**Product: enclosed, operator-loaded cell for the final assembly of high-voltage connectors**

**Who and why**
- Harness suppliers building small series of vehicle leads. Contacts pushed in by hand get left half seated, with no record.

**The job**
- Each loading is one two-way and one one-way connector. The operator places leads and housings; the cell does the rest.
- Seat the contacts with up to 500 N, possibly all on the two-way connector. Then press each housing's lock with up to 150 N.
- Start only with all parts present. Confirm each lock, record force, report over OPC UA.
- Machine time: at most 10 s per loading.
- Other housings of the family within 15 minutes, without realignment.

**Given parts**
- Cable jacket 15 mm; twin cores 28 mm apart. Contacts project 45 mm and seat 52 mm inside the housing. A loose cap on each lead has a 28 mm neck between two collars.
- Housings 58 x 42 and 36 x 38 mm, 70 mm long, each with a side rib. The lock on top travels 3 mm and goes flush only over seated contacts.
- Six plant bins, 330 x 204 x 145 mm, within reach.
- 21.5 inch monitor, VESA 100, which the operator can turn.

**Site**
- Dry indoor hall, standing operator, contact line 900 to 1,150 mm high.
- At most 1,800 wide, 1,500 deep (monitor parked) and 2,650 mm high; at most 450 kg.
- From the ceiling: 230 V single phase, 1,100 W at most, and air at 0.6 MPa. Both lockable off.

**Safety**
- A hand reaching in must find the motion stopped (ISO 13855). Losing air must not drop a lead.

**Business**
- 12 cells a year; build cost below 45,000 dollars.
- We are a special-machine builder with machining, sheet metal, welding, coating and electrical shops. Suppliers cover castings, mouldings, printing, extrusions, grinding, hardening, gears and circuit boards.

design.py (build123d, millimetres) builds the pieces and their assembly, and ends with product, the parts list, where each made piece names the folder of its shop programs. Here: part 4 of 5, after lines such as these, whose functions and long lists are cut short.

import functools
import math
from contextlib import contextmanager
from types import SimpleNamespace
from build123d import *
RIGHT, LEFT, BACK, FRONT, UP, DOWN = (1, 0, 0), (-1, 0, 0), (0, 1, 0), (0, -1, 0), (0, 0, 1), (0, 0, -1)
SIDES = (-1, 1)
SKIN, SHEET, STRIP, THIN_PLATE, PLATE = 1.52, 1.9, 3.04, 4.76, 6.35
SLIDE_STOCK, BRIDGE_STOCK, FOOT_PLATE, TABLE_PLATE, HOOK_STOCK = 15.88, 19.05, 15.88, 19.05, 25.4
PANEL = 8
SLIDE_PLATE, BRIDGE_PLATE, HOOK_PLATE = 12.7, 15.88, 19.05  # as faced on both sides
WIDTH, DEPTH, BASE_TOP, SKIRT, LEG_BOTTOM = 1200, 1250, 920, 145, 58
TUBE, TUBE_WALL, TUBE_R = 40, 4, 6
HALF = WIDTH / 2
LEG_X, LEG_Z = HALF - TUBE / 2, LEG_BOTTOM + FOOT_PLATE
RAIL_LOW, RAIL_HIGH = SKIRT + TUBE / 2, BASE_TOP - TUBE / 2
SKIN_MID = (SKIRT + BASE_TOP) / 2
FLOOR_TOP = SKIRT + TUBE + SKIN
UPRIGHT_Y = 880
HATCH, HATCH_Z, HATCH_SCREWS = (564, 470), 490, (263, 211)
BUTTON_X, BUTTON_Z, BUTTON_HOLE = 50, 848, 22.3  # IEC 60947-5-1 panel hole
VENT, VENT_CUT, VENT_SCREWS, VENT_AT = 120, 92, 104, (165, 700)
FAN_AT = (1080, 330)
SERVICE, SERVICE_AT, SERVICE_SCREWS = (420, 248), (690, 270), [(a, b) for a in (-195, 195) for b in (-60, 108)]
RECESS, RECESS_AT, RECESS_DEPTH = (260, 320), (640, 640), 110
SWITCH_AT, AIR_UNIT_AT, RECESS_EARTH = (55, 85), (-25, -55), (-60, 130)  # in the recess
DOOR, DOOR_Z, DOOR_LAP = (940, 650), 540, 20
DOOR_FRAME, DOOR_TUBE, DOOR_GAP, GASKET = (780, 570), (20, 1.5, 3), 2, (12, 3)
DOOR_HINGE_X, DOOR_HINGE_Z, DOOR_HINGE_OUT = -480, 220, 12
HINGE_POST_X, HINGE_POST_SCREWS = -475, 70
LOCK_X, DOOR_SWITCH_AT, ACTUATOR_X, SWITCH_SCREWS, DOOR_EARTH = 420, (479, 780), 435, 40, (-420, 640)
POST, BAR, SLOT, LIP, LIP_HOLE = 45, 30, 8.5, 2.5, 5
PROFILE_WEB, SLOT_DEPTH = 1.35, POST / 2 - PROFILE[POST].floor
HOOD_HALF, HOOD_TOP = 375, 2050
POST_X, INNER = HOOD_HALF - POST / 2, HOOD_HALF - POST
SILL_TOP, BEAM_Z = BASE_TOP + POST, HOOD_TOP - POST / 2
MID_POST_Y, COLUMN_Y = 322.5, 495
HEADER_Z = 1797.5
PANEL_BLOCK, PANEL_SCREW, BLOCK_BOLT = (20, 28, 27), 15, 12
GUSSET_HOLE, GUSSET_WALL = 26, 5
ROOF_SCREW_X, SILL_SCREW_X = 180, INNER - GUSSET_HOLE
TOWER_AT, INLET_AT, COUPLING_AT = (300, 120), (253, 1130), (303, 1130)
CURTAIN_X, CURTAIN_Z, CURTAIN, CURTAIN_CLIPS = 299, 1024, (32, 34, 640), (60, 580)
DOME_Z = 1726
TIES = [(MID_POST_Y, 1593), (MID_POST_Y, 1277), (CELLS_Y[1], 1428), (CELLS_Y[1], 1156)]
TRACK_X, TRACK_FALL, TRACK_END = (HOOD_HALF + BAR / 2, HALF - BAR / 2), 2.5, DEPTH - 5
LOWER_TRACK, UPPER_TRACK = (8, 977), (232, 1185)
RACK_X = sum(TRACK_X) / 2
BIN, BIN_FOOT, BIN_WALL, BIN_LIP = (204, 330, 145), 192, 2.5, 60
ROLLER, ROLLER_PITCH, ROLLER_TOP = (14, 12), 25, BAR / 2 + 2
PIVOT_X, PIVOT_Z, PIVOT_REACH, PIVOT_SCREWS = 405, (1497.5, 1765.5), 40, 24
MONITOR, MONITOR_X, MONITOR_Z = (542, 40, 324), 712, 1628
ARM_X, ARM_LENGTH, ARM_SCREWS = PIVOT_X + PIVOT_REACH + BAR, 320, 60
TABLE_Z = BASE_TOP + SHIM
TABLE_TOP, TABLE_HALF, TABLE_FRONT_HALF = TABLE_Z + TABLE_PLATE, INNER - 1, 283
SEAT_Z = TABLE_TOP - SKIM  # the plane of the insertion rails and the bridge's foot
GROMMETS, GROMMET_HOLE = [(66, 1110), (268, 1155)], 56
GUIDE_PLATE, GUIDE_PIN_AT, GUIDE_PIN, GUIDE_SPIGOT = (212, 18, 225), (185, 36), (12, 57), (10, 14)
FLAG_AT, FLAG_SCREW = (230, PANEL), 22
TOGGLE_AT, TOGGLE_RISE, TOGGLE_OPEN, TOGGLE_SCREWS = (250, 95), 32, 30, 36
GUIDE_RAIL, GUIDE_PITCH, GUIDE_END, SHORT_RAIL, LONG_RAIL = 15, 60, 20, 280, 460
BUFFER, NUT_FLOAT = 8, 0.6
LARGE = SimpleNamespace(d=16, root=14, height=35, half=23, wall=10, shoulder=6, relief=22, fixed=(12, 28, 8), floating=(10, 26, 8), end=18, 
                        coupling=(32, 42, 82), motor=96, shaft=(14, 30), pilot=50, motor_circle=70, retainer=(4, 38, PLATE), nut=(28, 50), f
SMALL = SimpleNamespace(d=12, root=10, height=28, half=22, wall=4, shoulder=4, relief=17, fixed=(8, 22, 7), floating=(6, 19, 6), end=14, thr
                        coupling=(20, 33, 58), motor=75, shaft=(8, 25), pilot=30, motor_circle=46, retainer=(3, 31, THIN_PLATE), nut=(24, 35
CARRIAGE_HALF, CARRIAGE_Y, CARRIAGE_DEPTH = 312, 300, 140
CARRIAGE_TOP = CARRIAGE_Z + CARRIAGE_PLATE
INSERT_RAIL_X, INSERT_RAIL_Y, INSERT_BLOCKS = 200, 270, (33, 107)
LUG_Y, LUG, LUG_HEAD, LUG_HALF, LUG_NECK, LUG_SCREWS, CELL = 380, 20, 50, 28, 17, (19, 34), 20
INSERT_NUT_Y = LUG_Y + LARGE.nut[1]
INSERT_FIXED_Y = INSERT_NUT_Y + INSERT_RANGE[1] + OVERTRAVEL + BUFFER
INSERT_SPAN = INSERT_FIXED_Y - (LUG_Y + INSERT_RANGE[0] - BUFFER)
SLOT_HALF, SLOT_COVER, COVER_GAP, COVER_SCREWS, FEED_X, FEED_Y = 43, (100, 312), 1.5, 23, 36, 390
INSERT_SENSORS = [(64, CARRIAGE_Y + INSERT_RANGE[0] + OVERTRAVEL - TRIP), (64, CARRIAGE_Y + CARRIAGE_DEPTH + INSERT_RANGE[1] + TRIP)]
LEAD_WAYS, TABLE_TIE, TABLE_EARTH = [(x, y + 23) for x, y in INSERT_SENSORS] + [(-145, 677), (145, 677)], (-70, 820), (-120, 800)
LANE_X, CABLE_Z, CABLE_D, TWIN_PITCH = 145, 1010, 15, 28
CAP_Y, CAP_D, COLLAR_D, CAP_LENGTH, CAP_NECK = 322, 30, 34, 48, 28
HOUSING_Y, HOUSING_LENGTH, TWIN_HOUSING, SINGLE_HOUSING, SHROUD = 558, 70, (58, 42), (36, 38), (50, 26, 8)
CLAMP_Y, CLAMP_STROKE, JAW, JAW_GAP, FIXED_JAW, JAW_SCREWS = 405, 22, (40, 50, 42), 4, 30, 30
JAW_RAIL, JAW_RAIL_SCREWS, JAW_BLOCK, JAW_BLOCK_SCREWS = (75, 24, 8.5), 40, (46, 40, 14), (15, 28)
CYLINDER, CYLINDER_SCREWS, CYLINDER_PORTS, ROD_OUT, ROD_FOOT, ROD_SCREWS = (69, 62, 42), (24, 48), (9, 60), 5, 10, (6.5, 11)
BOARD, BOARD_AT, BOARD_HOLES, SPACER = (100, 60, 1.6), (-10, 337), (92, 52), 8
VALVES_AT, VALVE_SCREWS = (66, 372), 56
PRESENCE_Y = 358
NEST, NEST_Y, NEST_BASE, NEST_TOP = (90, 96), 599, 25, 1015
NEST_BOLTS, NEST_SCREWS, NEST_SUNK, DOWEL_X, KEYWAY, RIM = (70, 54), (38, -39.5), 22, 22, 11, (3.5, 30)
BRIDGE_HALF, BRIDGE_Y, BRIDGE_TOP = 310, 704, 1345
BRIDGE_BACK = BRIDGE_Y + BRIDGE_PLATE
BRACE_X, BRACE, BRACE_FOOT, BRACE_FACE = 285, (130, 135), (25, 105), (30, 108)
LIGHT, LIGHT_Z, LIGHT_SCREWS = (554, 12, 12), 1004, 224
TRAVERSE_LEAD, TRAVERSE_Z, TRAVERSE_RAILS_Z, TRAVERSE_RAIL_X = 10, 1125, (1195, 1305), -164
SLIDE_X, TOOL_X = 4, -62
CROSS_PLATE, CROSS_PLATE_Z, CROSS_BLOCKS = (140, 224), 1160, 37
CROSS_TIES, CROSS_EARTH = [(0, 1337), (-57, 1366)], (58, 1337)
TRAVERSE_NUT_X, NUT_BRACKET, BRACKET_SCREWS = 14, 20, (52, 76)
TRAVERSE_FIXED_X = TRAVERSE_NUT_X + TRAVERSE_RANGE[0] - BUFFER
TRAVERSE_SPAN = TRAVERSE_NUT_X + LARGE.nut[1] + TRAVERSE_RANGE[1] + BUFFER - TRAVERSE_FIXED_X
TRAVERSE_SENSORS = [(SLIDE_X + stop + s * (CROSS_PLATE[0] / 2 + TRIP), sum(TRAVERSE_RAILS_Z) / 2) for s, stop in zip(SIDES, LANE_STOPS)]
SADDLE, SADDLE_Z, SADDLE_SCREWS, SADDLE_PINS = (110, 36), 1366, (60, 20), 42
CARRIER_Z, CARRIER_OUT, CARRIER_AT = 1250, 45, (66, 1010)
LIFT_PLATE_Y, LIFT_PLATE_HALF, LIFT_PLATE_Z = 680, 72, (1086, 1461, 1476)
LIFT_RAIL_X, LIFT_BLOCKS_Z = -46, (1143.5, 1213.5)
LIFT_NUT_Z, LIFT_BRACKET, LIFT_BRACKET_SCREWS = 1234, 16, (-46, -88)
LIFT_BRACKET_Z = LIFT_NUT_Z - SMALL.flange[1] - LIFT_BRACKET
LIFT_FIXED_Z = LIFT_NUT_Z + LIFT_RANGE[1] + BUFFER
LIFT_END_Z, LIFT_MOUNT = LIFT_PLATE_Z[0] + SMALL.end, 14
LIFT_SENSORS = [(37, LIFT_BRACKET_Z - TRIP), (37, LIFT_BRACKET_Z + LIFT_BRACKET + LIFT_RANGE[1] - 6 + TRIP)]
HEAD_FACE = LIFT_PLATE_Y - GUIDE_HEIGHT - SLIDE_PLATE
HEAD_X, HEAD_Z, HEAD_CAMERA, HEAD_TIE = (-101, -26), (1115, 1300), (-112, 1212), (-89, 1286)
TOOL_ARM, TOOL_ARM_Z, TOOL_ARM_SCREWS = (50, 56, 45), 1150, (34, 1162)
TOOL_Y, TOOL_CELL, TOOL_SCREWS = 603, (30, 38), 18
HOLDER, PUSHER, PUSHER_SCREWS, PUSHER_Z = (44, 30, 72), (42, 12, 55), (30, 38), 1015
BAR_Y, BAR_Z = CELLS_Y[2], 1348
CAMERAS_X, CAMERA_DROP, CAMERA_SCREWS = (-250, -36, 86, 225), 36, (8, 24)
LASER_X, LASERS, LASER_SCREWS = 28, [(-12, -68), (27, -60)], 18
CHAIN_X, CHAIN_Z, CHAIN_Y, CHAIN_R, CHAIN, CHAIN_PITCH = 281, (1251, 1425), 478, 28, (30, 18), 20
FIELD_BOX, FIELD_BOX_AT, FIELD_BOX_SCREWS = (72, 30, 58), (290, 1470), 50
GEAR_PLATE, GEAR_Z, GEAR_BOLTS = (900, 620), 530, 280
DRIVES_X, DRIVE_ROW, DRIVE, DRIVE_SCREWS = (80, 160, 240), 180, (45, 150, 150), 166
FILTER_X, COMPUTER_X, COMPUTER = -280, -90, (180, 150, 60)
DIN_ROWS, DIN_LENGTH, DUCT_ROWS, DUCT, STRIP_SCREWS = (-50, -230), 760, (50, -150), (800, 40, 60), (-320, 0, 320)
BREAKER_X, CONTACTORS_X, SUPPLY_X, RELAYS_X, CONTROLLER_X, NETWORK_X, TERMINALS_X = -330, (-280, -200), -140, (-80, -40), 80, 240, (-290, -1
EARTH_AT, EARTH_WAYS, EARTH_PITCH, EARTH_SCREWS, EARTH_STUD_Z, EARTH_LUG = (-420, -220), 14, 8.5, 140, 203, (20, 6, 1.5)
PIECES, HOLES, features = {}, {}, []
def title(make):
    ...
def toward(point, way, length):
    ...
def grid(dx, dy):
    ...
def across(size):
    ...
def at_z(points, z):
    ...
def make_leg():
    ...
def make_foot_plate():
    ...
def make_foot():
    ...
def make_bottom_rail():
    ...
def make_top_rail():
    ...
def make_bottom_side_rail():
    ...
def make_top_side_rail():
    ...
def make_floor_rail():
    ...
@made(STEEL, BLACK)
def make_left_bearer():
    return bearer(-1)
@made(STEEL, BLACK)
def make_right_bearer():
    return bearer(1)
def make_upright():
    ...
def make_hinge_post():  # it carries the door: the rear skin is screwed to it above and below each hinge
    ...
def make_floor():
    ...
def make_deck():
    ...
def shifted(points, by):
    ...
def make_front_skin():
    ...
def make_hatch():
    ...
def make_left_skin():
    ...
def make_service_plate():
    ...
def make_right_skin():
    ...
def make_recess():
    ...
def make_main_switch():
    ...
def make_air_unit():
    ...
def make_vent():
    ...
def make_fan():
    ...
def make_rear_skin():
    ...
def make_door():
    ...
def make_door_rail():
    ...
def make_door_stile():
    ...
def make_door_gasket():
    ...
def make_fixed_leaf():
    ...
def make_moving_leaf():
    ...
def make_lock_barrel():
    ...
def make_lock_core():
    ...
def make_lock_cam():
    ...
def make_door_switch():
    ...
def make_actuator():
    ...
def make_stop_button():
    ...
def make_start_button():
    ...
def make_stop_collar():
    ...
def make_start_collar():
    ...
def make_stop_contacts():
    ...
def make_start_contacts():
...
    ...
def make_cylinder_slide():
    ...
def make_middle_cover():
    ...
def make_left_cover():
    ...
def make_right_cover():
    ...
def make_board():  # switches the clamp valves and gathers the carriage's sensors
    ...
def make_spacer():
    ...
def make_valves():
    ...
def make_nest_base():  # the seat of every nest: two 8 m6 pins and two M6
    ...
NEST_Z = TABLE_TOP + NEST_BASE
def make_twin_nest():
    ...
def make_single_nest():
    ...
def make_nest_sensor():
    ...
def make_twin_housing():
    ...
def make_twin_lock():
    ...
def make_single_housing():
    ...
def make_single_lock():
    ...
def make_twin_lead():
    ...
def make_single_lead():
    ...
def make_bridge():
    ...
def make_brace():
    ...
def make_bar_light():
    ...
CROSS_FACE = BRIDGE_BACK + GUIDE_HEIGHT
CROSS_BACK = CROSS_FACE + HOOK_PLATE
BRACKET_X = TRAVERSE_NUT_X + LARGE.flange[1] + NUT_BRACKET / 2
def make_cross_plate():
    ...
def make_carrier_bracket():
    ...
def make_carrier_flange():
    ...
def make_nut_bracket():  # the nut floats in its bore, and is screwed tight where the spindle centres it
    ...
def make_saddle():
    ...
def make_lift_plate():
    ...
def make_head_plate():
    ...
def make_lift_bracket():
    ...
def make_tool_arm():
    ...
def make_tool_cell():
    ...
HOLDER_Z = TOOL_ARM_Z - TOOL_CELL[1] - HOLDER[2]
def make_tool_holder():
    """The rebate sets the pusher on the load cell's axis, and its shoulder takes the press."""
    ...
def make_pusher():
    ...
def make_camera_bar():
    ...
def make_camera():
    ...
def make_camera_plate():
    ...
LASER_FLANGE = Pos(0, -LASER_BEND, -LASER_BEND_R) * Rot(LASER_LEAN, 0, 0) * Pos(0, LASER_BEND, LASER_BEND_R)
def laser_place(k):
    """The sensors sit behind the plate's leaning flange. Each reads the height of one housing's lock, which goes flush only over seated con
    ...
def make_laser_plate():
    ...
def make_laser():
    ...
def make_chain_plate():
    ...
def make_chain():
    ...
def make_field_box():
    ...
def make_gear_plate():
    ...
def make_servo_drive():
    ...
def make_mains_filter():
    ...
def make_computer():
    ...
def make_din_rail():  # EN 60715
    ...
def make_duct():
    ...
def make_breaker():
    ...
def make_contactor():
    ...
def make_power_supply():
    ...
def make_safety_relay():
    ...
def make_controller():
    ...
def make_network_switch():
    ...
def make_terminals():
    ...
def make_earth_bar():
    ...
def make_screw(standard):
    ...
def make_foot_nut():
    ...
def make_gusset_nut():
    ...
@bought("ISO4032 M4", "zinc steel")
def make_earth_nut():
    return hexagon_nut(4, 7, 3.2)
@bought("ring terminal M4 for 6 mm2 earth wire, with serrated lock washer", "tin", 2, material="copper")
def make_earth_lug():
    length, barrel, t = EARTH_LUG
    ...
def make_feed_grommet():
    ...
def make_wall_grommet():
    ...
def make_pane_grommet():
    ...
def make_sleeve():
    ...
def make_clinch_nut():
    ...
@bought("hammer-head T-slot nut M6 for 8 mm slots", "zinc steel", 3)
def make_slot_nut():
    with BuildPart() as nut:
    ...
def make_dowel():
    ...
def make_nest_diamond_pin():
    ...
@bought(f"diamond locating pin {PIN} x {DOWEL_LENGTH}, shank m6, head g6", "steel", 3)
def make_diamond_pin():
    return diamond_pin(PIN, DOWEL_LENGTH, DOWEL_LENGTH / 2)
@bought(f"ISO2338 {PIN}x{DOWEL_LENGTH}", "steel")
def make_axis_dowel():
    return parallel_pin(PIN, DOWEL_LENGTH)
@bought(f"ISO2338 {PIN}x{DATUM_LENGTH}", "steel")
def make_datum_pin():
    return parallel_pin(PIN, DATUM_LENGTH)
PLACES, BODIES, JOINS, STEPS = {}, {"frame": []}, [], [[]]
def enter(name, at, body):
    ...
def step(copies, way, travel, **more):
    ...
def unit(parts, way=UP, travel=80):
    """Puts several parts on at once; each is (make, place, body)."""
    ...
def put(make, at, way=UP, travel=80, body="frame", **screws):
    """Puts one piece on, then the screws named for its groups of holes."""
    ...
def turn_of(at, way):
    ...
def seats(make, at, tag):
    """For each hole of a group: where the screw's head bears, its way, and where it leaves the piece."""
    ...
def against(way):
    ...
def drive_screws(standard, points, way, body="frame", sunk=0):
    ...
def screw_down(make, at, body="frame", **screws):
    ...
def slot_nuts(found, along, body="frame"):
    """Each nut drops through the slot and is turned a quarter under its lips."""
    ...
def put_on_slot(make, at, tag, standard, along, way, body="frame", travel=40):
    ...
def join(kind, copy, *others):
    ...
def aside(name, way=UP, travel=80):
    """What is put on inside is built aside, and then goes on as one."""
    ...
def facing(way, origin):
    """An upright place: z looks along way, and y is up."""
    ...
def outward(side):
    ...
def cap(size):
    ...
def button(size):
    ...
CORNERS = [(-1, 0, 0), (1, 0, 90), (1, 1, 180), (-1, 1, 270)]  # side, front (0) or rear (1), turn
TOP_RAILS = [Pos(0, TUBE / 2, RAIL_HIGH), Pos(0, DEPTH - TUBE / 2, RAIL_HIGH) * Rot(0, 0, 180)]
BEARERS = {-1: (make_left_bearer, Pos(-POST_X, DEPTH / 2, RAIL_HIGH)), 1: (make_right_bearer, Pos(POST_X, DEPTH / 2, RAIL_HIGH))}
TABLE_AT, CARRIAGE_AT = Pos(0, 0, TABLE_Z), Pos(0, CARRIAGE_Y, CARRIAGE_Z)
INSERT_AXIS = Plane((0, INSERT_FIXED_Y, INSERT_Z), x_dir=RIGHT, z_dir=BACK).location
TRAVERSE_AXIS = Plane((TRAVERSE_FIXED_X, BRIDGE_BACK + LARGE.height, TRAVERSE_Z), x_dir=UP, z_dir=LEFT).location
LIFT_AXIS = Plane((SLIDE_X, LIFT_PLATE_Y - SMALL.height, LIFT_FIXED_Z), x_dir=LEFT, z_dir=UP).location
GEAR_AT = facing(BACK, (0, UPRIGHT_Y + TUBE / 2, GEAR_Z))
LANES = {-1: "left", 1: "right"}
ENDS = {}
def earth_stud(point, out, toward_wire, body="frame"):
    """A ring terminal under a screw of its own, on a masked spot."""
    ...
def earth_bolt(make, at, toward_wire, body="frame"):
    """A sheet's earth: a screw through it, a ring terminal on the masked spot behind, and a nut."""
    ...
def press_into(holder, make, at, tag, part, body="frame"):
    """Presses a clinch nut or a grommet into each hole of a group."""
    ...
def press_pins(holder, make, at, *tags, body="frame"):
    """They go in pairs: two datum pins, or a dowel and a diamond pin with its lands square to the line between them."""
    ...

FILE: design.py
def build_frame():
    """MIG-welded in a jig, drilled for the table and the posts, then powder coated."""
    end_y = lambda rear: TUBE / 2 + rear * (DEPTH - TUBE)
    legs = {}
    for side, rear, turn in CORNERS:
        at = Pos(side * LEG_X, end_y(rear), LEG_Z) * Rot(0, 0, turn)
        if side < 0 and not rear:
            legs[side, rear] = put(make_leg, at)
            front = put(make_bottom_rail, Pos(0, end_y(0), RAIL_LOW), FRONT)
        elif side > 0 and rear:
            right = put(make_bottom_side_rail, Pos(LEG_X, DEPTH / 2, RAIL_LOW) * Rot(0, 0, 90), RIGHT)
            legs[side, rear] = put(make_leg, at, BACK)
            back = put(make_bottom_rail, Pos(0, end_y(1), RAIL_LOW) * Rot(0, 0, 180), BACK)
        else:
            legs[side, rear] = put(make_leg, at, outward(side))
        join("weld", put(make_foot_plate, at * Pos(0, 0, -FOOT_PLATE), DOWN, 30), legs[side, rear])
    left = put(make_bottom_side_rail, Pos(-LEG_X, DEPTH / 2, RAIL_LOW) * Rot(0, 0, -90), LEFT)
    for rear, rail in enumerate((front, back)):
        join("weld", rail, legs[-1, rear], legs[1, rear])
    for side, rail in ((-1, left), (1, right)):
        join("weld", rail, legs[side, 0], legs[side, 1])
    middle = put(make_floor_rail, Pos(0, UPRIGHT_Y, RAIL_LOW))
    join("weld", middle, left, right)
    floor = put(make_floor, Pos(0, DEPTH / 2, SKIRT + TUBE), UP, BASE_TOP)
    join("weld", floor, front, back, left, right, middle)
    post = put(make_hinge_post, Pos(HINGE_POST_X, end_y(1), FLOOR_TOP))
    tops = [put(make_top_rail, at) for at in TOP_RAILS]
    join("weld", post, floor, tops[1])
    for rear, rail in enumerate(tops):
        join("weld", rail, legs[-1, rear], legs[1, rear])
    for side in SIDES:
        rail = put(make_top_side_rail, Pos(side * LEG_X, DEPTH / 2, RAIL_HIGH) * Rot(0, 0, 90 * side))
        join("weld", rail, legs[side, 0], legs[side, 1])
        upright = put(make_upright, Pos(side * POST_X, UPRIGHT_Y, FLOOR_TOP), UP, BASE_TOP)
        carrier = put(*BEARERS[side])
        join("weld", carrier, *tops, upright)
        join("weld", upright, floor)
        join("weld", put(make_deck, Pos(side * (RACK_X + 0.5), DEPTH / 2, BASE_TOP) * Rot(0, 0, 90 - 90 * side)), rail, carrier)
    for side, rear, _ in CORNERS:
        at = Pos(side * LEG_X, end_y(rear), 0)
        with aside(f"foot {LANES[side]} {rear + 1}", DOWN, 60):
            put(make_foot, at)
            put(make_foot_nut, at * Pos(0, 0, LEG_BOTTOM - 8))


def bearing(rings, at, body, turning, way):
    return unit([(rings[0], at, body), (rings[1], at, turning)], way, 30)


def screw_assembly(name, s, axis, span, nut_u, shaft, nut, body, rider, add_riders):
    """The spindle with its nut, what the nut drives, and both supports; returns the places of the supports."""
    large, turning, out = s is LARGE, name + " screw", turn_of(axis, UP)
    thrust, end, plate, ring = (make_thrust_block, make_end_block, make_retainer, make_buffer) if large else (make_lift_thrust_block, make_lift_end_block, make_lift_retainer, make_lift_buffer)
    thrust_rings = (make_thrust_bearing_outer, make_thrust_bearing_inner) if large else (make_lift_bearing_outer, make_lift_bearing_inner)
    end_rings = (make_end_bearing_outer, make_end_bearing_inner) if large else (make_lift_end_bearing_outer, make_lift_end_bearing_inner)
    nut_at, end_at = axis * Pos(0, 0, nut_u), axis * Pos(0, 0, -span) * Rot(0, 180, 0)
    spindle, runner = unit([(shaft, axis, turning), (nut, nut_at, rider)])
    add_riders(nut_at, against(out), span + 30)
    with aside(name + " thrust support", out, 70):
        support = put(thrust, axis, body=body)
        near = put(ring, axis * Pos(0, 0, -BUFFER), against(out), 20, body)
        join("glue", near, support)
        for k in range(2):
            bearing(thrust_rings, axis * Pos(0, 0, s.wall + k * s.fixed[2]), body, turning, out)
        put(plate, axis * Pos(0, 0, fixed_length(s)), out, 20, body, block=cap("M4x16" if large else "M3x12"))
    put(make_locknut if large else make_lift_locknut, axis * Pos(0, 0, fixed_length(s)), out, 40, turning)
    rings_at = end_at * Pos(0, 0, s.shoulder)
    if large:
        with aside(name + " end support", against(out), 40):
            support = put(end, end_at, body=body)
            far = put(ring, end_at * Pos(0, 0, -BUFFER), out, 20, body)
            _, inner = bearing(end_rings, rings_at, body, turning, against(out))
    else:  # an upright seat is open at the top
        _, inner = bearing(end_rings, rings_at, body, turning, against(out))
        support = put(end, axis * Pos(0, 0, -span - s.end), against(out), 40, body)
        far = put(ring, end_at * Pos(LIFT_RAIL_X - SLIDE_X, 0, -BUFFER), out, 20, body)
    join("glue", far, support)
    join("press", inner, spindle)
    bellows = put(make_coupling if large else make_lift_coupling, axis, out, 30, turning)
    join("clamp", bellows, spindle)
    ENDS[name] = SimpleNamespace(spindle=spindle, nut=runner, near=near, far=far, coupling=bellows, axis=axis)
    return (thrust, axis), (end, end_at)


def servo_assembly(name, s, motor, shaft, body):
    """The motor slides into the coupling; four screws draw a large one and its lantern onto the thrust block."""
    drive = ENDS[name]
    out, motor_at = turn_of(drive.axis, UP), drive.axis * Pos(0, 0, s.motor)
    parts = [(motor, motor_at, body), (shaft, motor_at, name + " screw")]
    if s is LARGE:
        put(make_motor_mount, drive.axis * Pos(0, 0, MOUNT_Z), out, 70, body)
        drive.motor = unit(parts, out, 40)
        screw_down(motor, motor_at, body, flange=cap("M5x90"))
    else:
        drive.motor = unit(parts, out, 40)
        screw_down(make_lift_motor_mount, motor_at * Pos(0, 0, -LIFT_MOUNT), body, motor=cap("M4x20"))
    join("clamp", drive.coupling, drive.motor[1])


def guide(rail, at, blocks, length, body, rider):
    """A rail, and its blocks run on from the far end."""
    put(rail, at, turn_of(at, UP), 30, body, bed=cap("M4x16"))
    return [put(make_guide_block, at * Pos(0, y, 0), turn_of(at, BACK), length - y + 35, rider) for y in blocks]

def build_insertion():
    table = put(make_table, TABLE_AT)
    press_pins(table, make_table, TABLE_AT, "supports", "datum", "bridge")
    put(make_tie_block, Pos(*TABLE_TIE, TABLE_Z) * Rot(180, 0, 0), DOWN, 20, slot=button("M6x10"))
    earth_stud((*TABLE_EARTH, TABLE_Z), DOWN, BACK)
    press_into(table, make_table, TABLE_AT, "leads", make_feed_grommet)
    for x, y in GROMMETS:
        join("press", put(make_grommet, Pos(x, y, TABLE_TOP), UP, 30), table)
    put(make_carrier_flange, Pos(*CARRIER_AT, TABLE_TOP), UP, 30, foot=cap("M6x16"))
    for side in SIDES:
        guide(make_short_rail, Pos(side * INSERT_RAIL_X, INSERT_RAIL_Y, SEAT_Z), [CARRIAGE_Y + y - INSERT_RAIL_Y for y in INSERT_BLOCKS], SHORT_RAIL, "frame", "carriage")
    for x, y in INSERT_SENSORS:
        put(make_sensor, Pos(x, y, TABLE_TOP) * Rot(0, 0, -90), foot=cap("M4x12"))

    def riders(nut_at, way, travel):
        put(make_load_cell, nut_at * Pos(0, 0, -LARGE.flange[1] - CELL), way, travel, "carriage")
        screw_down(make_insertion_nut, nut_at, "carriage", flange=cap("M5x16"))
        lug_at = nut_at * Pos(0, 0, LUG - LARGE.nut[1]) * Rot(0, 180, 0)
        press_pins(put(make_lug, lug_at, way, travel, "carriage", cell=cap("M5x25")), make_lug, lug_at, "carriage", body="carriage")

    with aside("insertion drive", DOWN, 120):
        supports = screw_assembly("insertion", LARGE, INSERT_AXIS, INSERT_SPAN, INSERT_NUT_Y - INSERT_FIXED_Y, make_insertion_spindle, make_insertion_nut, "frame", "carriage", riders)
    for make, at in supports:
        screw_down(make, at, foot=cap("M6x25"))
    servo_assembly("insertion", LARGE, make_insertion_motor, make_insertion_rotor, "frame")
    at = Pos(0, LUG_MID, TABLE_TOP + COVER_GAP)
    press_into(put(make_slot_cover, at, body="carriage", lug=button("M4x8")), make_slot_cover, at, "leads", make_feed_grommet, "carriage")
    put(make_carriage, CARRIAGE_AT, body="carriage", blocks=cap("M4x10"), lug=cap("M6x20"))


def on_carriage(x, y, z=0):
    return Pos(x, y, CARRIAGE_TOP + z)


def build_clamp(side):
    turned_out, clamp, (fixed, moving) = Rot(0, 0, 90 - 90 * side), LANES[side] + " clamp", lane(side)
    put(make_twin_cradle if side < 0 else make_single_cradle, on_carriage(side * LANE_X, 0), body="carriage", carriage=cap("M4x16"))
    put(make_fixed_jaw if side < 0 else make_black_fixed_jaw, on_carriage(side * fixed, CLAMP_Y) * Rot(0, 0, 90 + 90 * side), body="carriage", carriage=cap("M5x40"))
    put(make_jaw_rail, on_carriage(side * jaw_rail_x(side), CLAMP_Y), body="carriage", bed=cap("M4x12"))
    put(make_jaw_block, on_carriage(side * (moving + JAW_BLOCK_X), CLAMP_Y), outward(side), JAW_RAIL[0] + 5, clamp)
    put(make_moving_jaw if side < 0 else make_black_moving_jaw, on_carriage(side * moving, CLAMP_Y) * turned_out, body=clamp, block=cap("M3x20"))
    at = on_carriage(side * cylinder_x(side), CLAMP_Y, CYLINDER[2] / 2)
    ENDS[clamp] = unit([(make_cylinder, at * Rot(0, 90 - 90 * side, 0), "carriage"), (make_cylinder_slide, at * turned_out, clamp)])
    drive_screws(cap("M5x50"), at_z(cylinder_screws(side), CARRIAGE_TOP + CYLINDER[2]), DOWN, "carriage")
    screw_down(make_cylinder_slide, at * turned_out, clamp, jaw=cap("M4x16"))
    put(make_cable_sensor, on_carriage(side * LANE_X, PRESENCE_Y) * Rot(0, 0, -90 * side), body="carriage", foot=cap("M4x12"))
    put(make_left_cover if side < 0 else make_right_cover, on_carriage(side * OUTER_COVER_X, CARRIAGE_Y), body="carriage", carriage=cap("M4x12"))


def build_fixtures():
    for side in SIDES:
        build_clamp(side)
    unit([(make_spacer, on_carriage(x, y), "carriage") for x, y in shifted(grid(*BOARD_HOLES), BOARD_AT)], UP, 20)
    put(make_board, on_carriage(*BOARD_AT, SPACER), body="carriage", spacers=button("M3x6"))
    put(make_valves, on_carriage(*VALVES_AT), body="carriage", carriage=cap("M4x20"))
    put(make_middle_cover, on_carriage(0, CARRIAGE_Y), body="carriage", carriage=cap("M4x12"))
    for (x, y), holder in zip(NESTS, (make_twin_nest, make_single_nest)):
        with aside(title(holder).lower() + " base"):
            base = put(make_nest_base, Pos(x, y, TABLE_TOP))
            for dowel in unit([(pin, Pos(x + dx, y, NEST_Z - 38), "frame") for pin, (dx, _) in zip((make_dowel, make_nest_diamond_pin), DOWELS)], UP, 50):
                join("press", dowel, base)
        screw_down(make_nest_base, Pos(x, y, TABLE_TOP), table=cap("M6x30"))
        with aside(title(holder).lower()):
            pocket = put(holder, Pos(x, y, NEST_Z))
            join("press", pocket, *unit([(make_sleeve, Pos(x + s * NEST_SCREWS[0], y + NEST_SCREWS[1], NEST_Z), "frame") for s in SIDES], UP, 55))
        screw_down(holder, Pos(x, y, NEST_Z), base=cap("M6x40"))
        put(make_nest_sensor, facing(BACK, (x, y + NEST[1] / 2, CABLE_Z - 8)), BACK, 25)
    for side in SIDES:
        at = Pos(side * FLAG_AT[0], FLAG_AT[1], TABLE_TOP)
        with aside(LANES[side] + " flag"):
            press_into(put(make_warning_flag, at), make_warning_flag, at, "clinch", make_clinch_nut)
        screw_down(make_warning_flag, at, table=button("M4x10"))
    with aside("guide plate"):
        plate = put(make_guide_plate, Pos(0, 0, TABLE_TOP))
        join("weld", plate, *unit([(make_guide_pin, Pos(s * GUIDE_PIN_AT[0], GUIDE_PIN_AT[1], TABLE_TOP + STRIP), "frame") for s in SIDES], UP, 20))
    join("rests", plate, "Table-1")  # its pins locate it, and the toggle clamps hold it down
    for side, name in LANES.items():
        at = Pos(side * TOGGLE_AT[0], TOGGLE_AT[1], TABLE_TOP + TOGGLE_RISE) * Rot(0, 0, 90 - 90 * side)
        ENDS[name + " toggle"] = unit([(make_toggle_base, at, "frame"), (make_toggle_lever, at, name + " toggle"), (make_toggle_grip, at, name + " toggle")])
        screw_down(make_toggle_base, at, table=cap("M5x12"))


def build_lift():
    plate_at = facing(FRONT, (SLIDE_X, LIFT_PLATE_Y + HOOK_PLATE, LIFT_PLATE_Z[0]))
    head_at = facing(FRONT, (TOOL_X, HEAD_FACE + SLIDE_PLATE, HEAD_Z[0]))
    press_pins(put(make_lift_plate, plate_at, body="slide"), make_lift_plate, plate_at, "supports", "datum", body="slide")
    ENDS["lift blocks"] = guide(make_short_rail, facing(FRONT, (LIFT_RAIL_X, LIFT_PLATE_Y, LIFT_END_Z)), [z - LIFT_END_Z for z in LIFT_BLOCKS_Z], SHORT_RAIL, "slide", "head")
    put(make_head_plate, head_at, FRONT, 40, "head", blocks=cap("M4x10"))
    put(make_tie_block, facing(BACK, (HEAD_TIE[0], HEAD_FACE + SLIDE_PLATE, HEAD_TIE[1])) * Rot(0, 0, 90), BACK, 12, "head", slot=button("M6x10"))
    bracket_at = LIFT_AXIS * Pos(0, 0, LIFT_BRACKET_Z - LIFT_FIXED_Z)

    def riders(nut_at, way, travel):
        put(make_lift_bracket, bracket_at, way, travel, "head")
        screw_down(make_lift_nut, nut_at, "head", flange=cap("M4x16"))

    with aside("lift drive", FRONT, 100):
        screw_assembly("lift", SMALL, LIFT_AXIS, LIFT_FIXED_Z - LIFT_END_Z, LIFT_NUT_Z - LIFT_FIXED_Z, make_lift_spindle, make_lift_nut, "slide", "head", riders)
    put(make_lift_motor_mount, LIFT_AXIS * Pos(0, 0, SMALL.motor - LIFT_MOUNT), FRONT, 30, "slide")
    screw_down(make_lift_plate, plate_at, "slide", thrust=cap("M5x20"), end=cap("M5x20"), mount=cap("M5x20"))
    screw_down(make_lift_bracket, bracket_at, "head", plate=cap("M6x25"))
    servo_assembly("lift", SMALL, make_lift_motor, make_lift_rotor, "slide")
    for x, z in LIFT_SENSORS:
        put(make_sensor, facing(FRONT, (x, LIFT_PLATE_Y, z)) * Rot(0, 0, -90), FRONT, 60, "slide", foot=cap("M4x12"))
    put(make_camera, facing(FRONT, (HEAD_CAMERA[0], HEAD_FACE, HEAD_CAMERA[1])), FRONT, 40, "head")
    screw_down(make_head_plate, head_at, "head", camera=cap("M3x16"))
    arm_at, holder_at = Pos(TOOL_X, HEAD_FACE, TOOL_ARM_Z), Pos(TOOL_X, TOOL_Y, HOLDER_Z)
    with aside("tool", FRONT, 60):
        put(make_tool_arm, arm_at, body="head")
        put(make_tool_cell, Pos(TOOL_X, TOOL_Y, TOOL_ARM_Z - TOOL_CELL[1]), DOWN, 20, "head")
        screw_down(make_tool_arm, arm_at, "head", cell=cap("M4x30"))
        put(make_tool_holder, holder_at, DOWN, 20, "head", cell=cap("M4x35"))
        put(make_pusher, facing(FRONT, (TOOL_X, TOOL_Y + PLATE / 2, PUSHER_Z)), FRONT, 30, "head", holder=cap("M4x16"))
    screw_down(make_tool_arm, arm_at, "head", plate=cap("M5x45"))


def build_bridge():
    bridge_at = facing(FRONT, (0, BRIDGE_BACK, SEAT_Z))
    cross_at = facing(FRONT, (SLIDE_X, CROSS_BACK, CROSS_PLATE_Z))
    with aside("bridge"):
        press_pins(put(make_bridge, bridge_at), make_bridge, bridge_at, "supports", "datum")
        unit([(make_brace, facing(RIGHT, (s * BRACE_X - TABLE_PLATE / 2, BRIDGE_BACK, SEAT_Z)), "frame") for s in SIDES], BACK)
        put(make_bar_light, facing(FRONT, (0, BRIDGE_Y, LIGHT_Z)), FRONT, 30)
        screw_down(make_bridge, bridge_at, braces=cap("M8x20"), light=cap("M4x25"))
    screw_down(make_table, TABLE_AT, braces=cap("M8x35"))
    for z in TRAVERSE_RAILS_Z:
        at = Plane((TRAVERSE_RAIL_X, BRIDGE_BACK, z), x_dir=UP, z_dir=BACK).location
        guide(make_long_rail, at, [SLIDE_X + s * CROSS_BLOCKS - TRAVERSE_RAIL_X for s in SIDES], LONG_RAIL, "frame", "slide")
    for x, z in TRAVERSE_SENSORS:
        put(make_sensor, facing(BACK, (x, BRIDGE_BACK, z)), BACK, 40, foot=cap("M4x12"))
    put(make_cross_plate, cross_at, BACK, 40, "slide", blocks=cap("M4x10"))
    for x, z in CROSS_TIES:
        put(make_tie_block, facing(BACK, (SLIDE_X + x, CROSS_BACK, z)), BACK, 20, "slide", slot=button("M6x10"))
    put(make_carrier_bracket, facing(BACK, (SLIDE_X, CROSS_BACK, CARRIER_Z)), BACK, 20, "slide", foot=cap("M6x16"))
    earth_stud((SLIDE_X + CROSS_EARTH[0], CROSS_BACK, CROSS_EARTH[1]), BACK, LEFT, "slide")
    bracket_at = TRAVERSE_AXIS * Pos(0, 0, TRAVERSE_FIXED_X - BRACKET_X - NUT_BRACKET / 2)

    def riders(nut_at, way, travel):
        put(make_nut_bracket, bracket_at, way, travel, "slide")
        screw_down(make_traverse_nut, nut_at, "slide", flange=cap("M5x20"))

    with aside("traverse drive", BACK, 100):
        supports = screw_assembly("traverse", LARGE, TRAVERSE_AXIS, TRAVERSE_SPAN, TRAVERSE_FIXED_X - TRAVERSE_NUT_X, make_traverse_spindle, make_traverse_nut, "frame", "slide", riders)
    for make, at in supports:
        screw_down(make, at, foot=cap("M6x25"))
    screw_down(make_nut_bracket, bracket_at, "slide", plate=cap("M5x25"))
    servo_assembly("traverse", LARGE, make_traverse_motor, make_traverse_rotor, "frame")
    saddle_at = Pos(SLIDE_X, CROSS_FACE, SADDLE_Z)
    with aside("saddle", FRONT, 20):
        press_pins(put(make_saddle, saddle_at, body="slide"), make_saddle, saddle_at, "rear", "front", body="slide")
    with aside("lift", FRONT, 40):
        build_lift()
    screw_down(make_cross_plate, cross_at, "slide", saddle=cap("M6x70"))


def build_table():
    """The three axes and the fixtures are built on the bench, every screw set with medium threadlocker, and hoisted onto the frame as one."""
    unit([(make_shim, Pos(x, y, BASE_TOP), "frame") for x, y in TABLE_BOLTS], UP, 10)
    with aside("table", UP, 150):
        build_insertion()
        build_fixtures()
        build_bridge()
    for make, at in BEARERS.values():
        screw_down(make, at, table=cap("M8x20"))


def side_beam(side, z):
    return Plane((side * POST_X, POST, z), x_dir=(0, 0, -side), z_dir=BACK).location


def cross_beam(rear, z):
    return Plane((-INNER, POST / 2 + rear * (DEPTH - POST), z), x_dir=UP if rear else DOWN, z_dir=RIGHT).location


def build_camera_bar():
    face = BAR_Y - BAR / 2
    put(make_camera_bar, Plane((-INNER, BAR_Y, BAR_Z), x_dir=DOWN, z_dir=RIGHT).location)
    for k, x in enumerate(CAMERAS_X):
        at = facing(FRONT, (x, face, BAR_Z))
        put_on_slot(make_camera_plate, at, "bar", button("M6x12"), RIGHT, FRONT)
        put(make_camera, at * Pos(0, -CAMERA_DROP, THIN_PLATE), FRONT, 30)
        screw_down(make_camera_plate, at, camera=cap("M3x10"))
    at = facing(FRONT, (LASER_X, face, BAR_Z))
    put_on_slot(make_laser_plate, at, "bar", button("M6x12"), RIGHT, FRONT)
    for k in range(len(LASERS)):
        put(make_laser, at * laser_place(k), turn_of(at * LASER_FLANGE, DOWN), 20)
    screw_down(make_laser_plate, at, lasers=cap("M3x10"))
    at = facing(FRONT, (CHAIN_X, face + BAR + THIN_PLATE, BAR_Z))
    put_on_slot(make_chain_plate, at, "bar", button("M6x12"), RIGHT, BACK)
    put(make_chain, facing(FRONT, (CHAIN_X, face + BAR, sum(CHAIN_Z) / 2)), FRONT)
    put(make_field_box, facing(FRONT, (FIELD_BOX_AT[0], face + BAR, FIELD_BOX_AT[1])), FRONT)
    screw_down(make_chain_plate, at, chain=button("M4x12"), box=button("M4x12"))


def build_enclosure():
    posts = {-1: (make_left_post, Pos(-POST_X, POST / 2, BASE_TOP)), 1: (make_right_post, Pos(POST_X, POST / 2, BASE_TOP))}
    for side in SIDES:
        with aside(LANES[side] + " front post"):
            put(*posts[side])
            put_on_slot(make_gusset, Pos(side * INNER, POST / 2, BASE_TOP) * Rot(0, 0, 90 + 90 * side), "post", button("M6x12"), UP, outward(-side))
        put(make_rear_post, Pos(side * POST_X, DEPTH - POST / 2, BASE_TOP) * Rot(0, 0, 180))
    for at in TOP_RAILS:
        screw_down(make_top_rail, at, posts=cap("M8x20"))
    screw_down(make_top_rail, TOP_RAILS[0], sill=cap("M6x16"))
    unit([(make_gusset_nut, Pos(s * SILL_SCREW_X, POST / 2, BASE_TOP + GUSSET_WALL), "frame") for s in SIDES], UP, 12)
    for side in SIDES:
        put(make_side_beam, side_beam(side, BASE_TOP + POST / 2))
        put(make_mid_post, Pos(side * POST_X, MID_POST_Y, SILL_TOP))
        put(make_column, Pos(side * POST_X, COLUMN_Y, SILL_TOP))
        screw_down(*BEARERS[side], posts=cap("M8x65"))
    with aside("rear sill", BACK):
        put(make_cross_beam, cross_beam(1, BASE_TOP + POST / 2))
        slot_nuts(seats(make_top_rail, TOP_RAILS[1], "sill"), RIGHT)
    screw_down(make_top_rail, TOP_RAILS[1], sill=cap("M6x12"))
    put(make_cross_beam, cross_beam(0, HEADER_Z), FRONT)
    for side in SIDES:
        screw_down(*posts[side], header=cap("M8x45"))
    with aside("camera bar", UP, HOOD_TOP - CHAIN_Z[0]):
        build_camera_bar()
    for side in SIDES:
        drive_screws(button("M6x45"), [(side * (HOOD_HALF - SLOT_DEPTH), BAR_Y, BAR_Z)], outward(-side), sunk=SLOT_DEPTH)
    for y, z in TIES:
        put_on_slot(make_tie_block, facing(LEFT, (INNER, y, z)), "slot", button("M6x10"), UP, LEFT, travel=10)


def hang_panel(make, middle, way, t, standard):
    """Each block is bolted to the slot beside its screw; the panel is screwed onto them from outside."""
    normal, depth = tuple(abs(v) for v in way), PANEL_BLOCK[0] / 2 + t / 2
    at = facing(normal, toward(middle, way, depth)) * Pos(0, 0, -t / 2)
    spots = [toward(head, normal, -t / 2) for head, _, _ in seats(make, at, "blocks")]
    for spot in spots:
        offset = Vector(toward(spot, way, -depth)) - Vector(middle)
        out, along = (DOWN, BACK) if offset.Z > MID_LENGTH / 2 - POST else (tuple(round(-v) for v in Vector(offset.X, offset.Y).normalized()), UP)
        seat = Plane(toward(Vector(middle) + offset, out, -PANEL_SCREW), x_dir=Vector(along).cross(Vector(out)), z_dir=out).location
        put_on_slot(make_panel_block, seat, "slot", button("M6x12"), along, out, travel=12)
    panel_copy = put(make, at, way, 30)
    drive_screws(standard, [toward(spot, way, t / 2) for spot in spots], against(way))
    return panel_copy


def build_hood():
    for side in SIDES:
        put(make_middle_pane, facing(RIGHT, (side * POST_X - PANEL / 2, sum(BAYS[1]) / 2, OPENING_Z)), UP, MID_LENGTH + 30)
    put(make_header, facing(FRONT, (0, (POST + PANEL) / 2, (HEADER_Z + BEAM_Z) / 2)), UP, 240)
    corners = [Pos(side * POST_X, POST / 2 + rear * (DEPTH - POST), BEAM_Z) * Rot(0, 0, turn) for side, rear, turn in CORNERS]
    with aside("roof frame"):
        for k, ((side, rear, _), at) in enumerate(zip(CORNERS, corners)):
            put(make_corner_cube, at)
            put(make_side_beam, side_beam(side, BEAM_Z)) if k % 2 else put(make_cross_beam, cross_beam(rear, BEAM_Z))
        for at in corners:
            screw_down(make_corner_cube, at, cross=button("M8x20"), side=button("M8x20"))
    for k, at in enumerate(corners):
        screw_down(make_corner_cube, at, post=button("M8x20"))
        join("press", put(make_corner_cap, at), f"Corner cube-{k + 1}")
    for side in SIDES:
        panes = [hang_panel(make, (side * POST_X, sum(bay) / 2, OPENING_Z), outward(side), PANEL, button("M6x16")) for make, bay in zip((make_front_pane, make_rear_pane), BAYS[::2])]
        at = facing(outward(side), (side * (POST_X + PANEL_BLOCK[0] / 2 + PANEL), POST + LEAD_HOLE[0], LEAD_HOLE[1]))
        join("press", put(make_pane_grommet, at, outward(side), 30), panes[0])
    hang_panel(make_rear_wall, (0, DEPTH - POST / 2, OPENING_Z), BACK, STRIP, button("M6x12"))
    roof_at, top = Pos(0, DEPTH / 2, HOOD_TOP), HOOD_TOP + STRIP
    slot_nuts(seats(make_roof, roof_at, "beams"), RIGHT)
    with aside("roof"):
        press_into(put(make_roof, roof_at), make_roof, roof_at, "leads", make_wall_grommet)
        tower_at, inlet_at = Pos(*TOWER_AT, top), Pos(*INLET_AT, top)
        unit([(make_tower, tower_at, "frame")] + [(make, tower_at * Pos(0, 0, z), "frame") for make, z in zip((make_green_lens, make_yellow_lens, make_red_lens), TOWER_LENSES)])
        unit([(make_inlet_box, inlet_at, "frame"), (make_inlet_shroud, inlet_at, "frame")])
        screw_down(make_roof, roof_at, tower=button("M4x10"), inlet=button("M4x10"))
        earth_bolt(make_roof, roof_at, RIGHT)
        put(make_air_coupling, Pos(*COUPLING_AT, top))
        put(make_coupling_ring, Pos(*COUPLING_AT, HOOD_TOP), DOWN, 25)
    screw_down(make_roof, roof_at, posts=button("M8x65"), beams=button("M6x10"))


def build_monitor():
    pivots = [Pos(PIVOT_X, POST / 2, z) for z in PIVOT_Z]
    for at in pivots:
        unit([(make_pivot_fork, at, "frame"), (make_pivot_tongue, at, "monitor")], RIGHT)
    screw_down(make_right_post, Pos(POST_X, POST / 2, BASE_TOP), pivots=button("M6x40"))
    put(make_knob, pivots[0] * Pos(0, 0, -POST / 2), DOWN, 20)
    post_at = Pos(ARM_X - BAR / 2, POST / 2, PIVOT_Z[0] - POST / 2)
    with aside("monitor arm", RIGHT):
        put(make_swing_post, post_at, body="monitor")
        put(make_monitor_arm, Plane((ARM_X, POST / 2, MONITOR_Z), x_dir=BACK, z_dir=RIGHT).location, RIGHT, body="monitor")
        screw_down(make_swing_post, post_at, "monitor", arm=cap("M6x35"))
    screw_down(make_swing_post, post_at, "monitor", pivots=cap("M6x30"))
    plate_at = facing(FRONT, (MONITOR_X, (POST - BAR) / 2, MONITOR_Z))
    put_on_slot(make_vesa_plate, plate_at, "arm", button("M6x10"), RIGHT, FRONT, "monitor")
    unit([(make, plate_at * Pos(0, 0, PLATE), "monitor") for make in (make_monitor, make_screen)], FRONT)
    screw_down(make_vesa_plate, plate_at, "monitor", monitor=cap("M4x12"))


def build_guards():
    put(make_apron, facing(FRONT, (0, FLAG_AT[1], TABLE_TOP)), FRONT, 30, flags=button("M5x16"))
    at = Plane((0, POST, HEADER_Z - POST / 2), x_dir=LEFT, z_dir=FRONT).location
    put_on_slot(make_header_strip, at, "beam", button("M6x10"), RIGHT, DOWN)
    for side in SIDES:
        clips = [Plane((side * INNER, POST, CURTAIN_Z + z), x_dir=(0, 0, side), z_dir=FRONT).location for z in CURTAIN_CLIPS]
        for at in clips:
            put_on_slot(make_curtain_clip, at, "post", button("M6x10"), UP, outward(-side))
        middle = Pos(side * CURTAIN_X, POST - STRIP - CURTAIN[1] / 2, CURTAIN_Z + CURTAIN[2] / 2)
        at = middle * Rot(0, 90 - 90 * side, 0) * Pos(0, 0, -CURTAIN[2] / 2)
        caps = [(make_curtain_cap, middle * Rot(0, turn, 0) * Pos(0, 0, CURTAIN[2] / 2), "frame") for turn in (0, 180)]
        bar, *sealed = unit([(make_curtain, at, "frame"), (make_curtain_window, at, "frame"), *caps], FRONT)
        join("glue", bar, *sealed)  # screwed and sealed by their maker
        for at in clips:
            screw_down(make_curtain_clip, at, bar=button("M5x10"))
    put(make_dome, facing(FRONT, (0, POST - STRIP, DOME_Z)), FRONT, 40)
    put(make_dome_ring, facing(FRONT, (0, POST, DOME_Z)), BACK, 25)


RAIL_DEVICES = [(make_breaker, BREAKER_X), *[(make_contactor, x) for x in CONTACTORS_X], (make_power_supply, SUPPLY_X), *[(make_safety_relay, x) for x in RELAYS_X], (make_controller, CONTROLLER_X), (make_network_switch, NETWORK_X)]

def build_control_gear():
    on_plate = lambda x, y: GEAR_AT * Pos(x, y, PLATE)
    with aside("control gear", BACK, 400):
        put(make_gear_plate, GEAR_AT)
        for y, devices in zip(DIN_ROWS, (RAIL_DEVICES, [(make_terminals, x) for x in TERMINALS_X])):
            rail = put(make_din_rail, on_plate(0, y), BACK, plate=button("M4x8"))
            for make, x in devices:
                join("clamp", put(make, on_plate(x, y), LEFT, DIN_LENGTH / 2 - x + 110), rail)  # each slides on from the rail's end, and its clip springs shut
        for make, x, y in [*[(make_duct, 0, y) for y in DUCT_ROWS], *[(make_servo_drive, x, DRIVE_ROW) for x in DRIVES_X], (make_mains_filter, FILTER_X, DRIVE_ROW), (make_computer, COMPUTER_X, DRIVE_ROW), (make_earth_bar, *EARTH_AT)]:
            put(make, on_plate(x, y), BACK, 160, plate=button("M4x8"))
    screw_down(make_gear_plate, GEAR_AT, uprights=button("M4x12"))
    for side in SIDES:
        earth_stud((side * POST_X, UPRIGHT_Y + TUBE / 2, EARTH_STUD_Z), BACK, RIGHT)


def build_door(at):
    """A tube frame, stitch-welded behind the sheet, keeps it from twisting."""
    sheet, tube = put(make_door, at, body="door"), DOOR_TUBE[0]
    rails = [put(make_door_rail, at * Pos(0, y, -tube / 2), FRONT, 30, "door") for y in across(DOOR_FRAME[1] - tube)]
    for x in across(DOOR_FRAME[0] - tube):
        join("weld", put(make_door_stile, at * Pos(x, 0, -tube / 2) * Rot(0, 0, 90), FRONT, 30, "door"), sheet, *rails)
    join("weld", sheet, *rails)
    join("glue", put(make_door_gasket, at, FRONT, 30, "door"), sheet)


def build_skins():
    rim, lid = button("M4x8"), button("M5x8")
    at = facing(FRONT, (0, 0, SKIN_MID))
    with aside("front skin", FRONT):
        press_into(put(make_front_skin, at), make_front_skin, at, "clinch", make_clinch_nut)
        for side, collar, knob, contacts in ((-1, make_start_collar, make_start_button, make_start_contacts), (1, make_stop_collar, make_stop_button, make_stop_contacts)):
            hole = facing(FRONT, (side * BUTTON_X, 0, BUTTON_Z))
            put(collar, hole * Pos(0, 0, SKIN), FRONT, 10)
            put(knob, hole * Pos(0, 0, SKIN + 2), FRONT, 30)
            put(contacts, hole, BACK, 30)
    screw_down(make_front_skin, at, rim=rim)
    put(make_hatch, facing(FRONT, (0, -SKIN, HATCH_Z)), FRONT, 20, rim=lid)
    at = facing(LEFT, (-HALF, DEPTH / 2, SKIN_MID))
    with aside("left skin", LEFT):
        press_into(put(make_left_skin, at), make_left_skin, at, "clinch", make_clinch_nut)
        put(make_vent, facing(LEFT, (-HALF - SKIN, *VENT_AT)), LEFT, 30)
        screw_down(make_left_skin, at, vent=button("M4x8"))
    screw_down(make_left_skin, at, rim=rim)
    put(make_service_plate, facing(LEFT, (-HALF - SKIN, *SERVICE_AT)), LEFT, 20, rim=lid)
    at, recess_at = facing(RIGHT, (HALF, DEPTH / 2, SKIN_MID)), facing(RIGHT, (HALF - RECESS_DEPTH, *RECESS_AT))
    with aside("right skin", RIGHT, 160):
        sheet = put(make_right_skin, at)
        tray = put(make_recess, recess_at, LEFT, 20)
        join("weld", tray, sheet)
        press_into(tray, make_recess, recess_at, "leads", make_wall_grommet)
        earth_bolt(make_recess, recess_at, BACK)
        put(make_fan, facing(RIGHT, (HALF + SKIN, *FAN_AT)), RIGHT, 60)
        screw_down(make_right_skin, at, vent=button("M4x8"))
        put(make_main_switch, recess_at * Pos(*SWITCH_AT, SKIN), RIGHT, 130)
        put(make_air_unit, recess_at * Pos(*AIR_UNIT_AT, SKIN), RIGHT, 130)
        screw_down(make_recess, recess_at, switch=button("M4x10"), air=button("M4x10"))
    screw_down(make_right_skin, at, rim=rim)
    at, door_at = facing(BACK, (0, DEPTH, SKIN_MID)), facing(BACK, (0, DEPTH + SKIN + DOOR_GAP, DOOR_Z))
    lock_at = door_at * Pos(-LOCK_X, 0, SHEET)
    with aside("rear skin", BACK):
        put(make_rear_skin, at)
        put(make_door_switch, facing(BACK, (DOOR_SWITCH_AT[0], DEPTH, DOOR_SWITCH_AT[1])), FRONT, 20)
        screw_down(make_rear_skin, at, switch=button("M4x10"))
        with aside("door", BACK, 40):
            build_door(door_at)
        put(make_actuator, facing(BACK, (ACTUATOR_X, DEPTH + SKIN + DOOR_GAP, DOOR_SWITCH_AT[1])), FRONT, 30, "door")
        screw_down(make_door, door_at, "door", actuator=button("M4x10"))
        earth_bolt(make_door, door_at, DOWN, "door")
        for s in SIDES:
            hinge_at = Pos(DOOR_HINGE_X, DEPTH + DOOR_HINGE_OUT, DOOR_Z + s * DOOR_HINGE_Z)
            unit([(make_fixed_leaf, hinge_at, "frame"), (make_moving_leaf, hinge_at, "door")], BACK, 20)
        screw_down(make_rear_skin, at, hinges=button("M5x8"))
        screw_down(make_door, door_at, "door", hinges=button("M5x8"))
        unit([(make_lock_barrel, lock_at, "door"), (make_lock_core, lock_at, "lock")], BACK, 30)
        put(make_lock_ring, lock_at * Pos(0, 0, -SHEET), FRONT, 30, "door")
        put(make_lock_cam, lock_at, FRONT, 30, "lock")
        drive_screws(button("M5x8"), [tuple((lock_at * Pos(0, 0, -21)).position)], BACK, "lock")
    screw_down(make_rear_skin, at, rim=rim, post=rim)


def build_racks():
    slope = Rot(TRACK_FALL, 0, 0)
    along = turn_of(slope, BACK)
    trays = {(-1, 0): make_twin_tray, (1, 0): make_single_tray, (-1, 1): make_sleeve_tray}
    for side, make_cheek in ((-1, make_left_cheek), (1, make_right_cheek)):
        cheek_at = facing(outward(-side), (side * (HALF + SHEET), DEPTH / 2, BASE_TOP + SHEET))
        put(make_cheek, cheek_at, deck=button("M4x10"))
        bolts = seats(make_cheek, cheek_at, "tracks")
        for level, (make, strip, rollers, start) in enumerate(((make_lower_track, make_lower_bin_guide, make_lower_rollers, LOWER_TRACK), (make_upper_track, make_upper_bin_guide, make_upper_rollers, UPPER_TRACK))):
            inner, outer = [Plane((side * x, *start), x_dir=outward(side), z_dir=along).location for x in TRACK_X]
            put_on_slot(make, inner, "posts", button("M6x30"), UP, outward(side))
            with aside(f"{LANES[side]} outer track {level + 1}", outward(-side), 40):
                put(make, outer)
                slot_nuts(bolts[3 * level:3 * level + 3], along)
            drive_screws(button("M6x10"), [head for head, _, _ in bolts[3 * level:3 * level + 3]], outward(-side))
            front, strips = Pos(side * RACK_X, *start) * slope, []
            for x, way in zip(across(TRACK_X[1] - TRACK_X[0]), (FRONT, BACK)):
                put(strip, front * facing(way, (x, track_length(start) / 2, BAR / 2)), along, track_length(start) + 20)
                strips.append(put(rollers, front * facing(way, (x, track_length(start) / 2, 0)), along, track_length(start) + 20))
            for way, y in ((FRONT, 0), (BACK, track_length(start))):
                put(make_bin_stop, front * facing(way, (0, y, 0)), turn_of(slope, way), 30, tracks=button("M6x12"))
            for k in range(level + 1):
                at = front * Pos(0, k * BIN[1], ROLLER_TOP)
                box = put(make_bin, at, turn_of(slope, UP), 200)
                join("rests", box, *strips)
                if (side, level) in trays and not k:
                    join("rests", put(trays[side, level], at * Pos(0, BIN_WALL, BIN_WALL), turn_of(slope, UP), 200), box)


def load_parts():
    kinds = ((make_twin_housing, make_twin_lock, TWIN_HOUSING, "Twin nest-1"), (make_single_housing, make_single_lock, SINGLE_HOUSING, "Single nest-1"))
    for (side, name), (shell, lock, size, holder) in zip(LANES.items(), kinds):
        ENDS[name + " lock"] = unit([(shell, Pos(side * LANE_X, HOUSING_Y, CABLE_Z), "frame"), (lock, Pos(side * LANE_X, TOOL_Y, CABLE_Z + size[1] / 2), name + " lock")], UP, 60)
        join("rests", ENDS[name + " lock"][0], holder)
    for side, make in ((-1, make_twin_lead), (1, make_single_lead)):
        make()
        lead = enter(title(make), Pos(side * LANE_X, CAP_Y, CABLE_Z), "carriage")
        step([lead], UP, 70, aside={copy: [side * CLAMP_STROKE, 0, 0] for copy in BODIES[LANES[side] + " clamp"]})


def copies(make):
    return [at * make() for at in PLACES[title(make)]]


def screws(name):
    return [at * make_screw(PIECES[name]["bought"]) for at in PLACES[name]]


def assemble():
    for stage in (build_frame, build_table, build_enclosure, build_monitor, build_guards, build_hood, build_control_gear, build_skins, build_racks, load_parts):
        stage()


# ---------------------------------------------------------------- cables and air lines

BEND = 3.3  # cable diameters
SHEATH, PALE, SERVO_SHEATH, AIR, EARTH = "black rubber", "#c8c8c8 plastic", "#d07020 plastic", "#3f8fd8 plastic", "#7fb030 plastic"
GEAR_Y, LUG_REACH, LUG_RISE = UPRIGHT_Y + TUBE / 2 + PLATE, EARTH_LUG[0], EARTH_LUG[1] / 2
DRESS_Y, OVER_Z, ON_TABLE = GEAR_Y + 205, BASE_TOP - 40, TABLE_TOP + 5
UPPER_ROW, TERMINAL_ROW = (GEAR_Z + y for y in DIN_ROWS)
UPPER_DUCT, LOWER_DUCT = (GEAR_Z + y for y in DUCT_ROWS)


def cable(d, finish, *way, radius=None):
    """way lists its corners, each on the body last named; between two bodies the cable hangs free."""
    runs = [("frame", [])]
    for item in way:
        runs.append((item, [])) if isinstance(item, str) else runs[-1][1].append(Vector(item))
    through = []
    for body, corners in runs:
        legs = [(b - a).normalized() for a, b in zip(corners, corners[1:])]
        marks = [(corners[0], legs[0])] if legs else []
        for corner, before, after in zip(corners[1:], legs, legs[1:]):
            reach = (radius or BEND * d) * math.tan(math.radians(before.get_angle(after)) / 2)
            marks += [(corner - before * reach, before), (corner + after * reach, after)] if reach > 0.5 else []
        marks += [(corners[-1], legs[-1])] if legs else []
        through += [[body, [round(v, 2) for v in point], [round(v, 4) for v in heading]] for point, heading in marks]
    return {"d": d, "finish": finish, "through": through}


def plug(x, z, depth):
    """Into the front of a device; x is its place as seen from the door."""
    return (-x, DRESS_Y, z), (-x, GEAR_Y + depth, z)


def to_controller(k):
    return plug(CONTROLLER_X + 11.9 * (k // 2 - 7.5), UPPER_ROW + (41 if k % 2 else -41), 66)


def to_relay(relay, k):
    return plug(RELAYS_X[relay] + 7.5 * (k % 3 - 1), UPPER_ROW + (37 if k < 3 else -37), 90)


def to_earth(k):
    return plug(EARTH_AT[0], GEAR_Z + EARTH_AT[1] + EARTH_PITCH * (k - (EARTH_WAYS - 1) / 2), 12)


def to_network(k):
    return plug(NETWORK_X, UPPER_ROW + 18 * (k - 1), 96)


def to_drive(k, power):
    return plug(DRIVES_X[k] + (-11 if power else 11), GEAR_Z + DRIVE_ROW - (35 if power else 50), DRIVE[2] + 10)

def to_drive_control(k, row):
    return plug(DRIVES_X[k] + 11, GEAR_Z + DRIVE_ROW + row, DRIVE[2] + 10)


def to_terminal(block, k):
    return plug(TERMINALS_X[block] + 6.2 * k, TERMINAL_ROW, 56)


def down_the_middle(k):
    """Lane k of the grommet behind the bridge, from above the table to below it."""
    x, y = GROMMETS[0][0] + 9 * (k % 4 - 1.5), GROMMETS[0][1] + 9 * (k // 4 - 1.5)
    return (x, y, TABLE_TOP + 30 + 6 * (k // 4)), (x, y, OVER_Z - 30)


def down_the_corner(k):
    x, y = GROMMETS[1][0] + 12 * (k % 3 - 1), GROMMETS[1][1] + 12 * (1 - k // 3)
    return (x, y, TABLE_TOP + 50), (x, y, OVER_Z - 30)


def under_the_roof(k, y):
    """Along the right roof beam from y, and down the rear corner."""
    x, z, rear = INNER - 6, HOOD_TOP - 14 - 8 * k, DEPTH - POST - 6 - 8 * k
    return (x, y, z), (x, rear, z), (x, rear, TABLE_TOP + 180), *down_the_corner(k)


def over_the_plate(x, z=OVER_Z):
    return (x, UPRIGHT_Y - 30, z), (x, DRESS_Y - 20, z)


def ducted(d, finish, duct, depth, start, end):
    """From the edge of one device through a duct to another; each end is (x as seen from the door, z)."""
    y = GEAR_Y + depth
    inside = [(-x, y, duct) for x in (start[0], end[0])] if start[0] != end[0] else []
    return cable(d, finish, (-start[0], y, start[1]), *inside, (-end[0], y, end[1]))
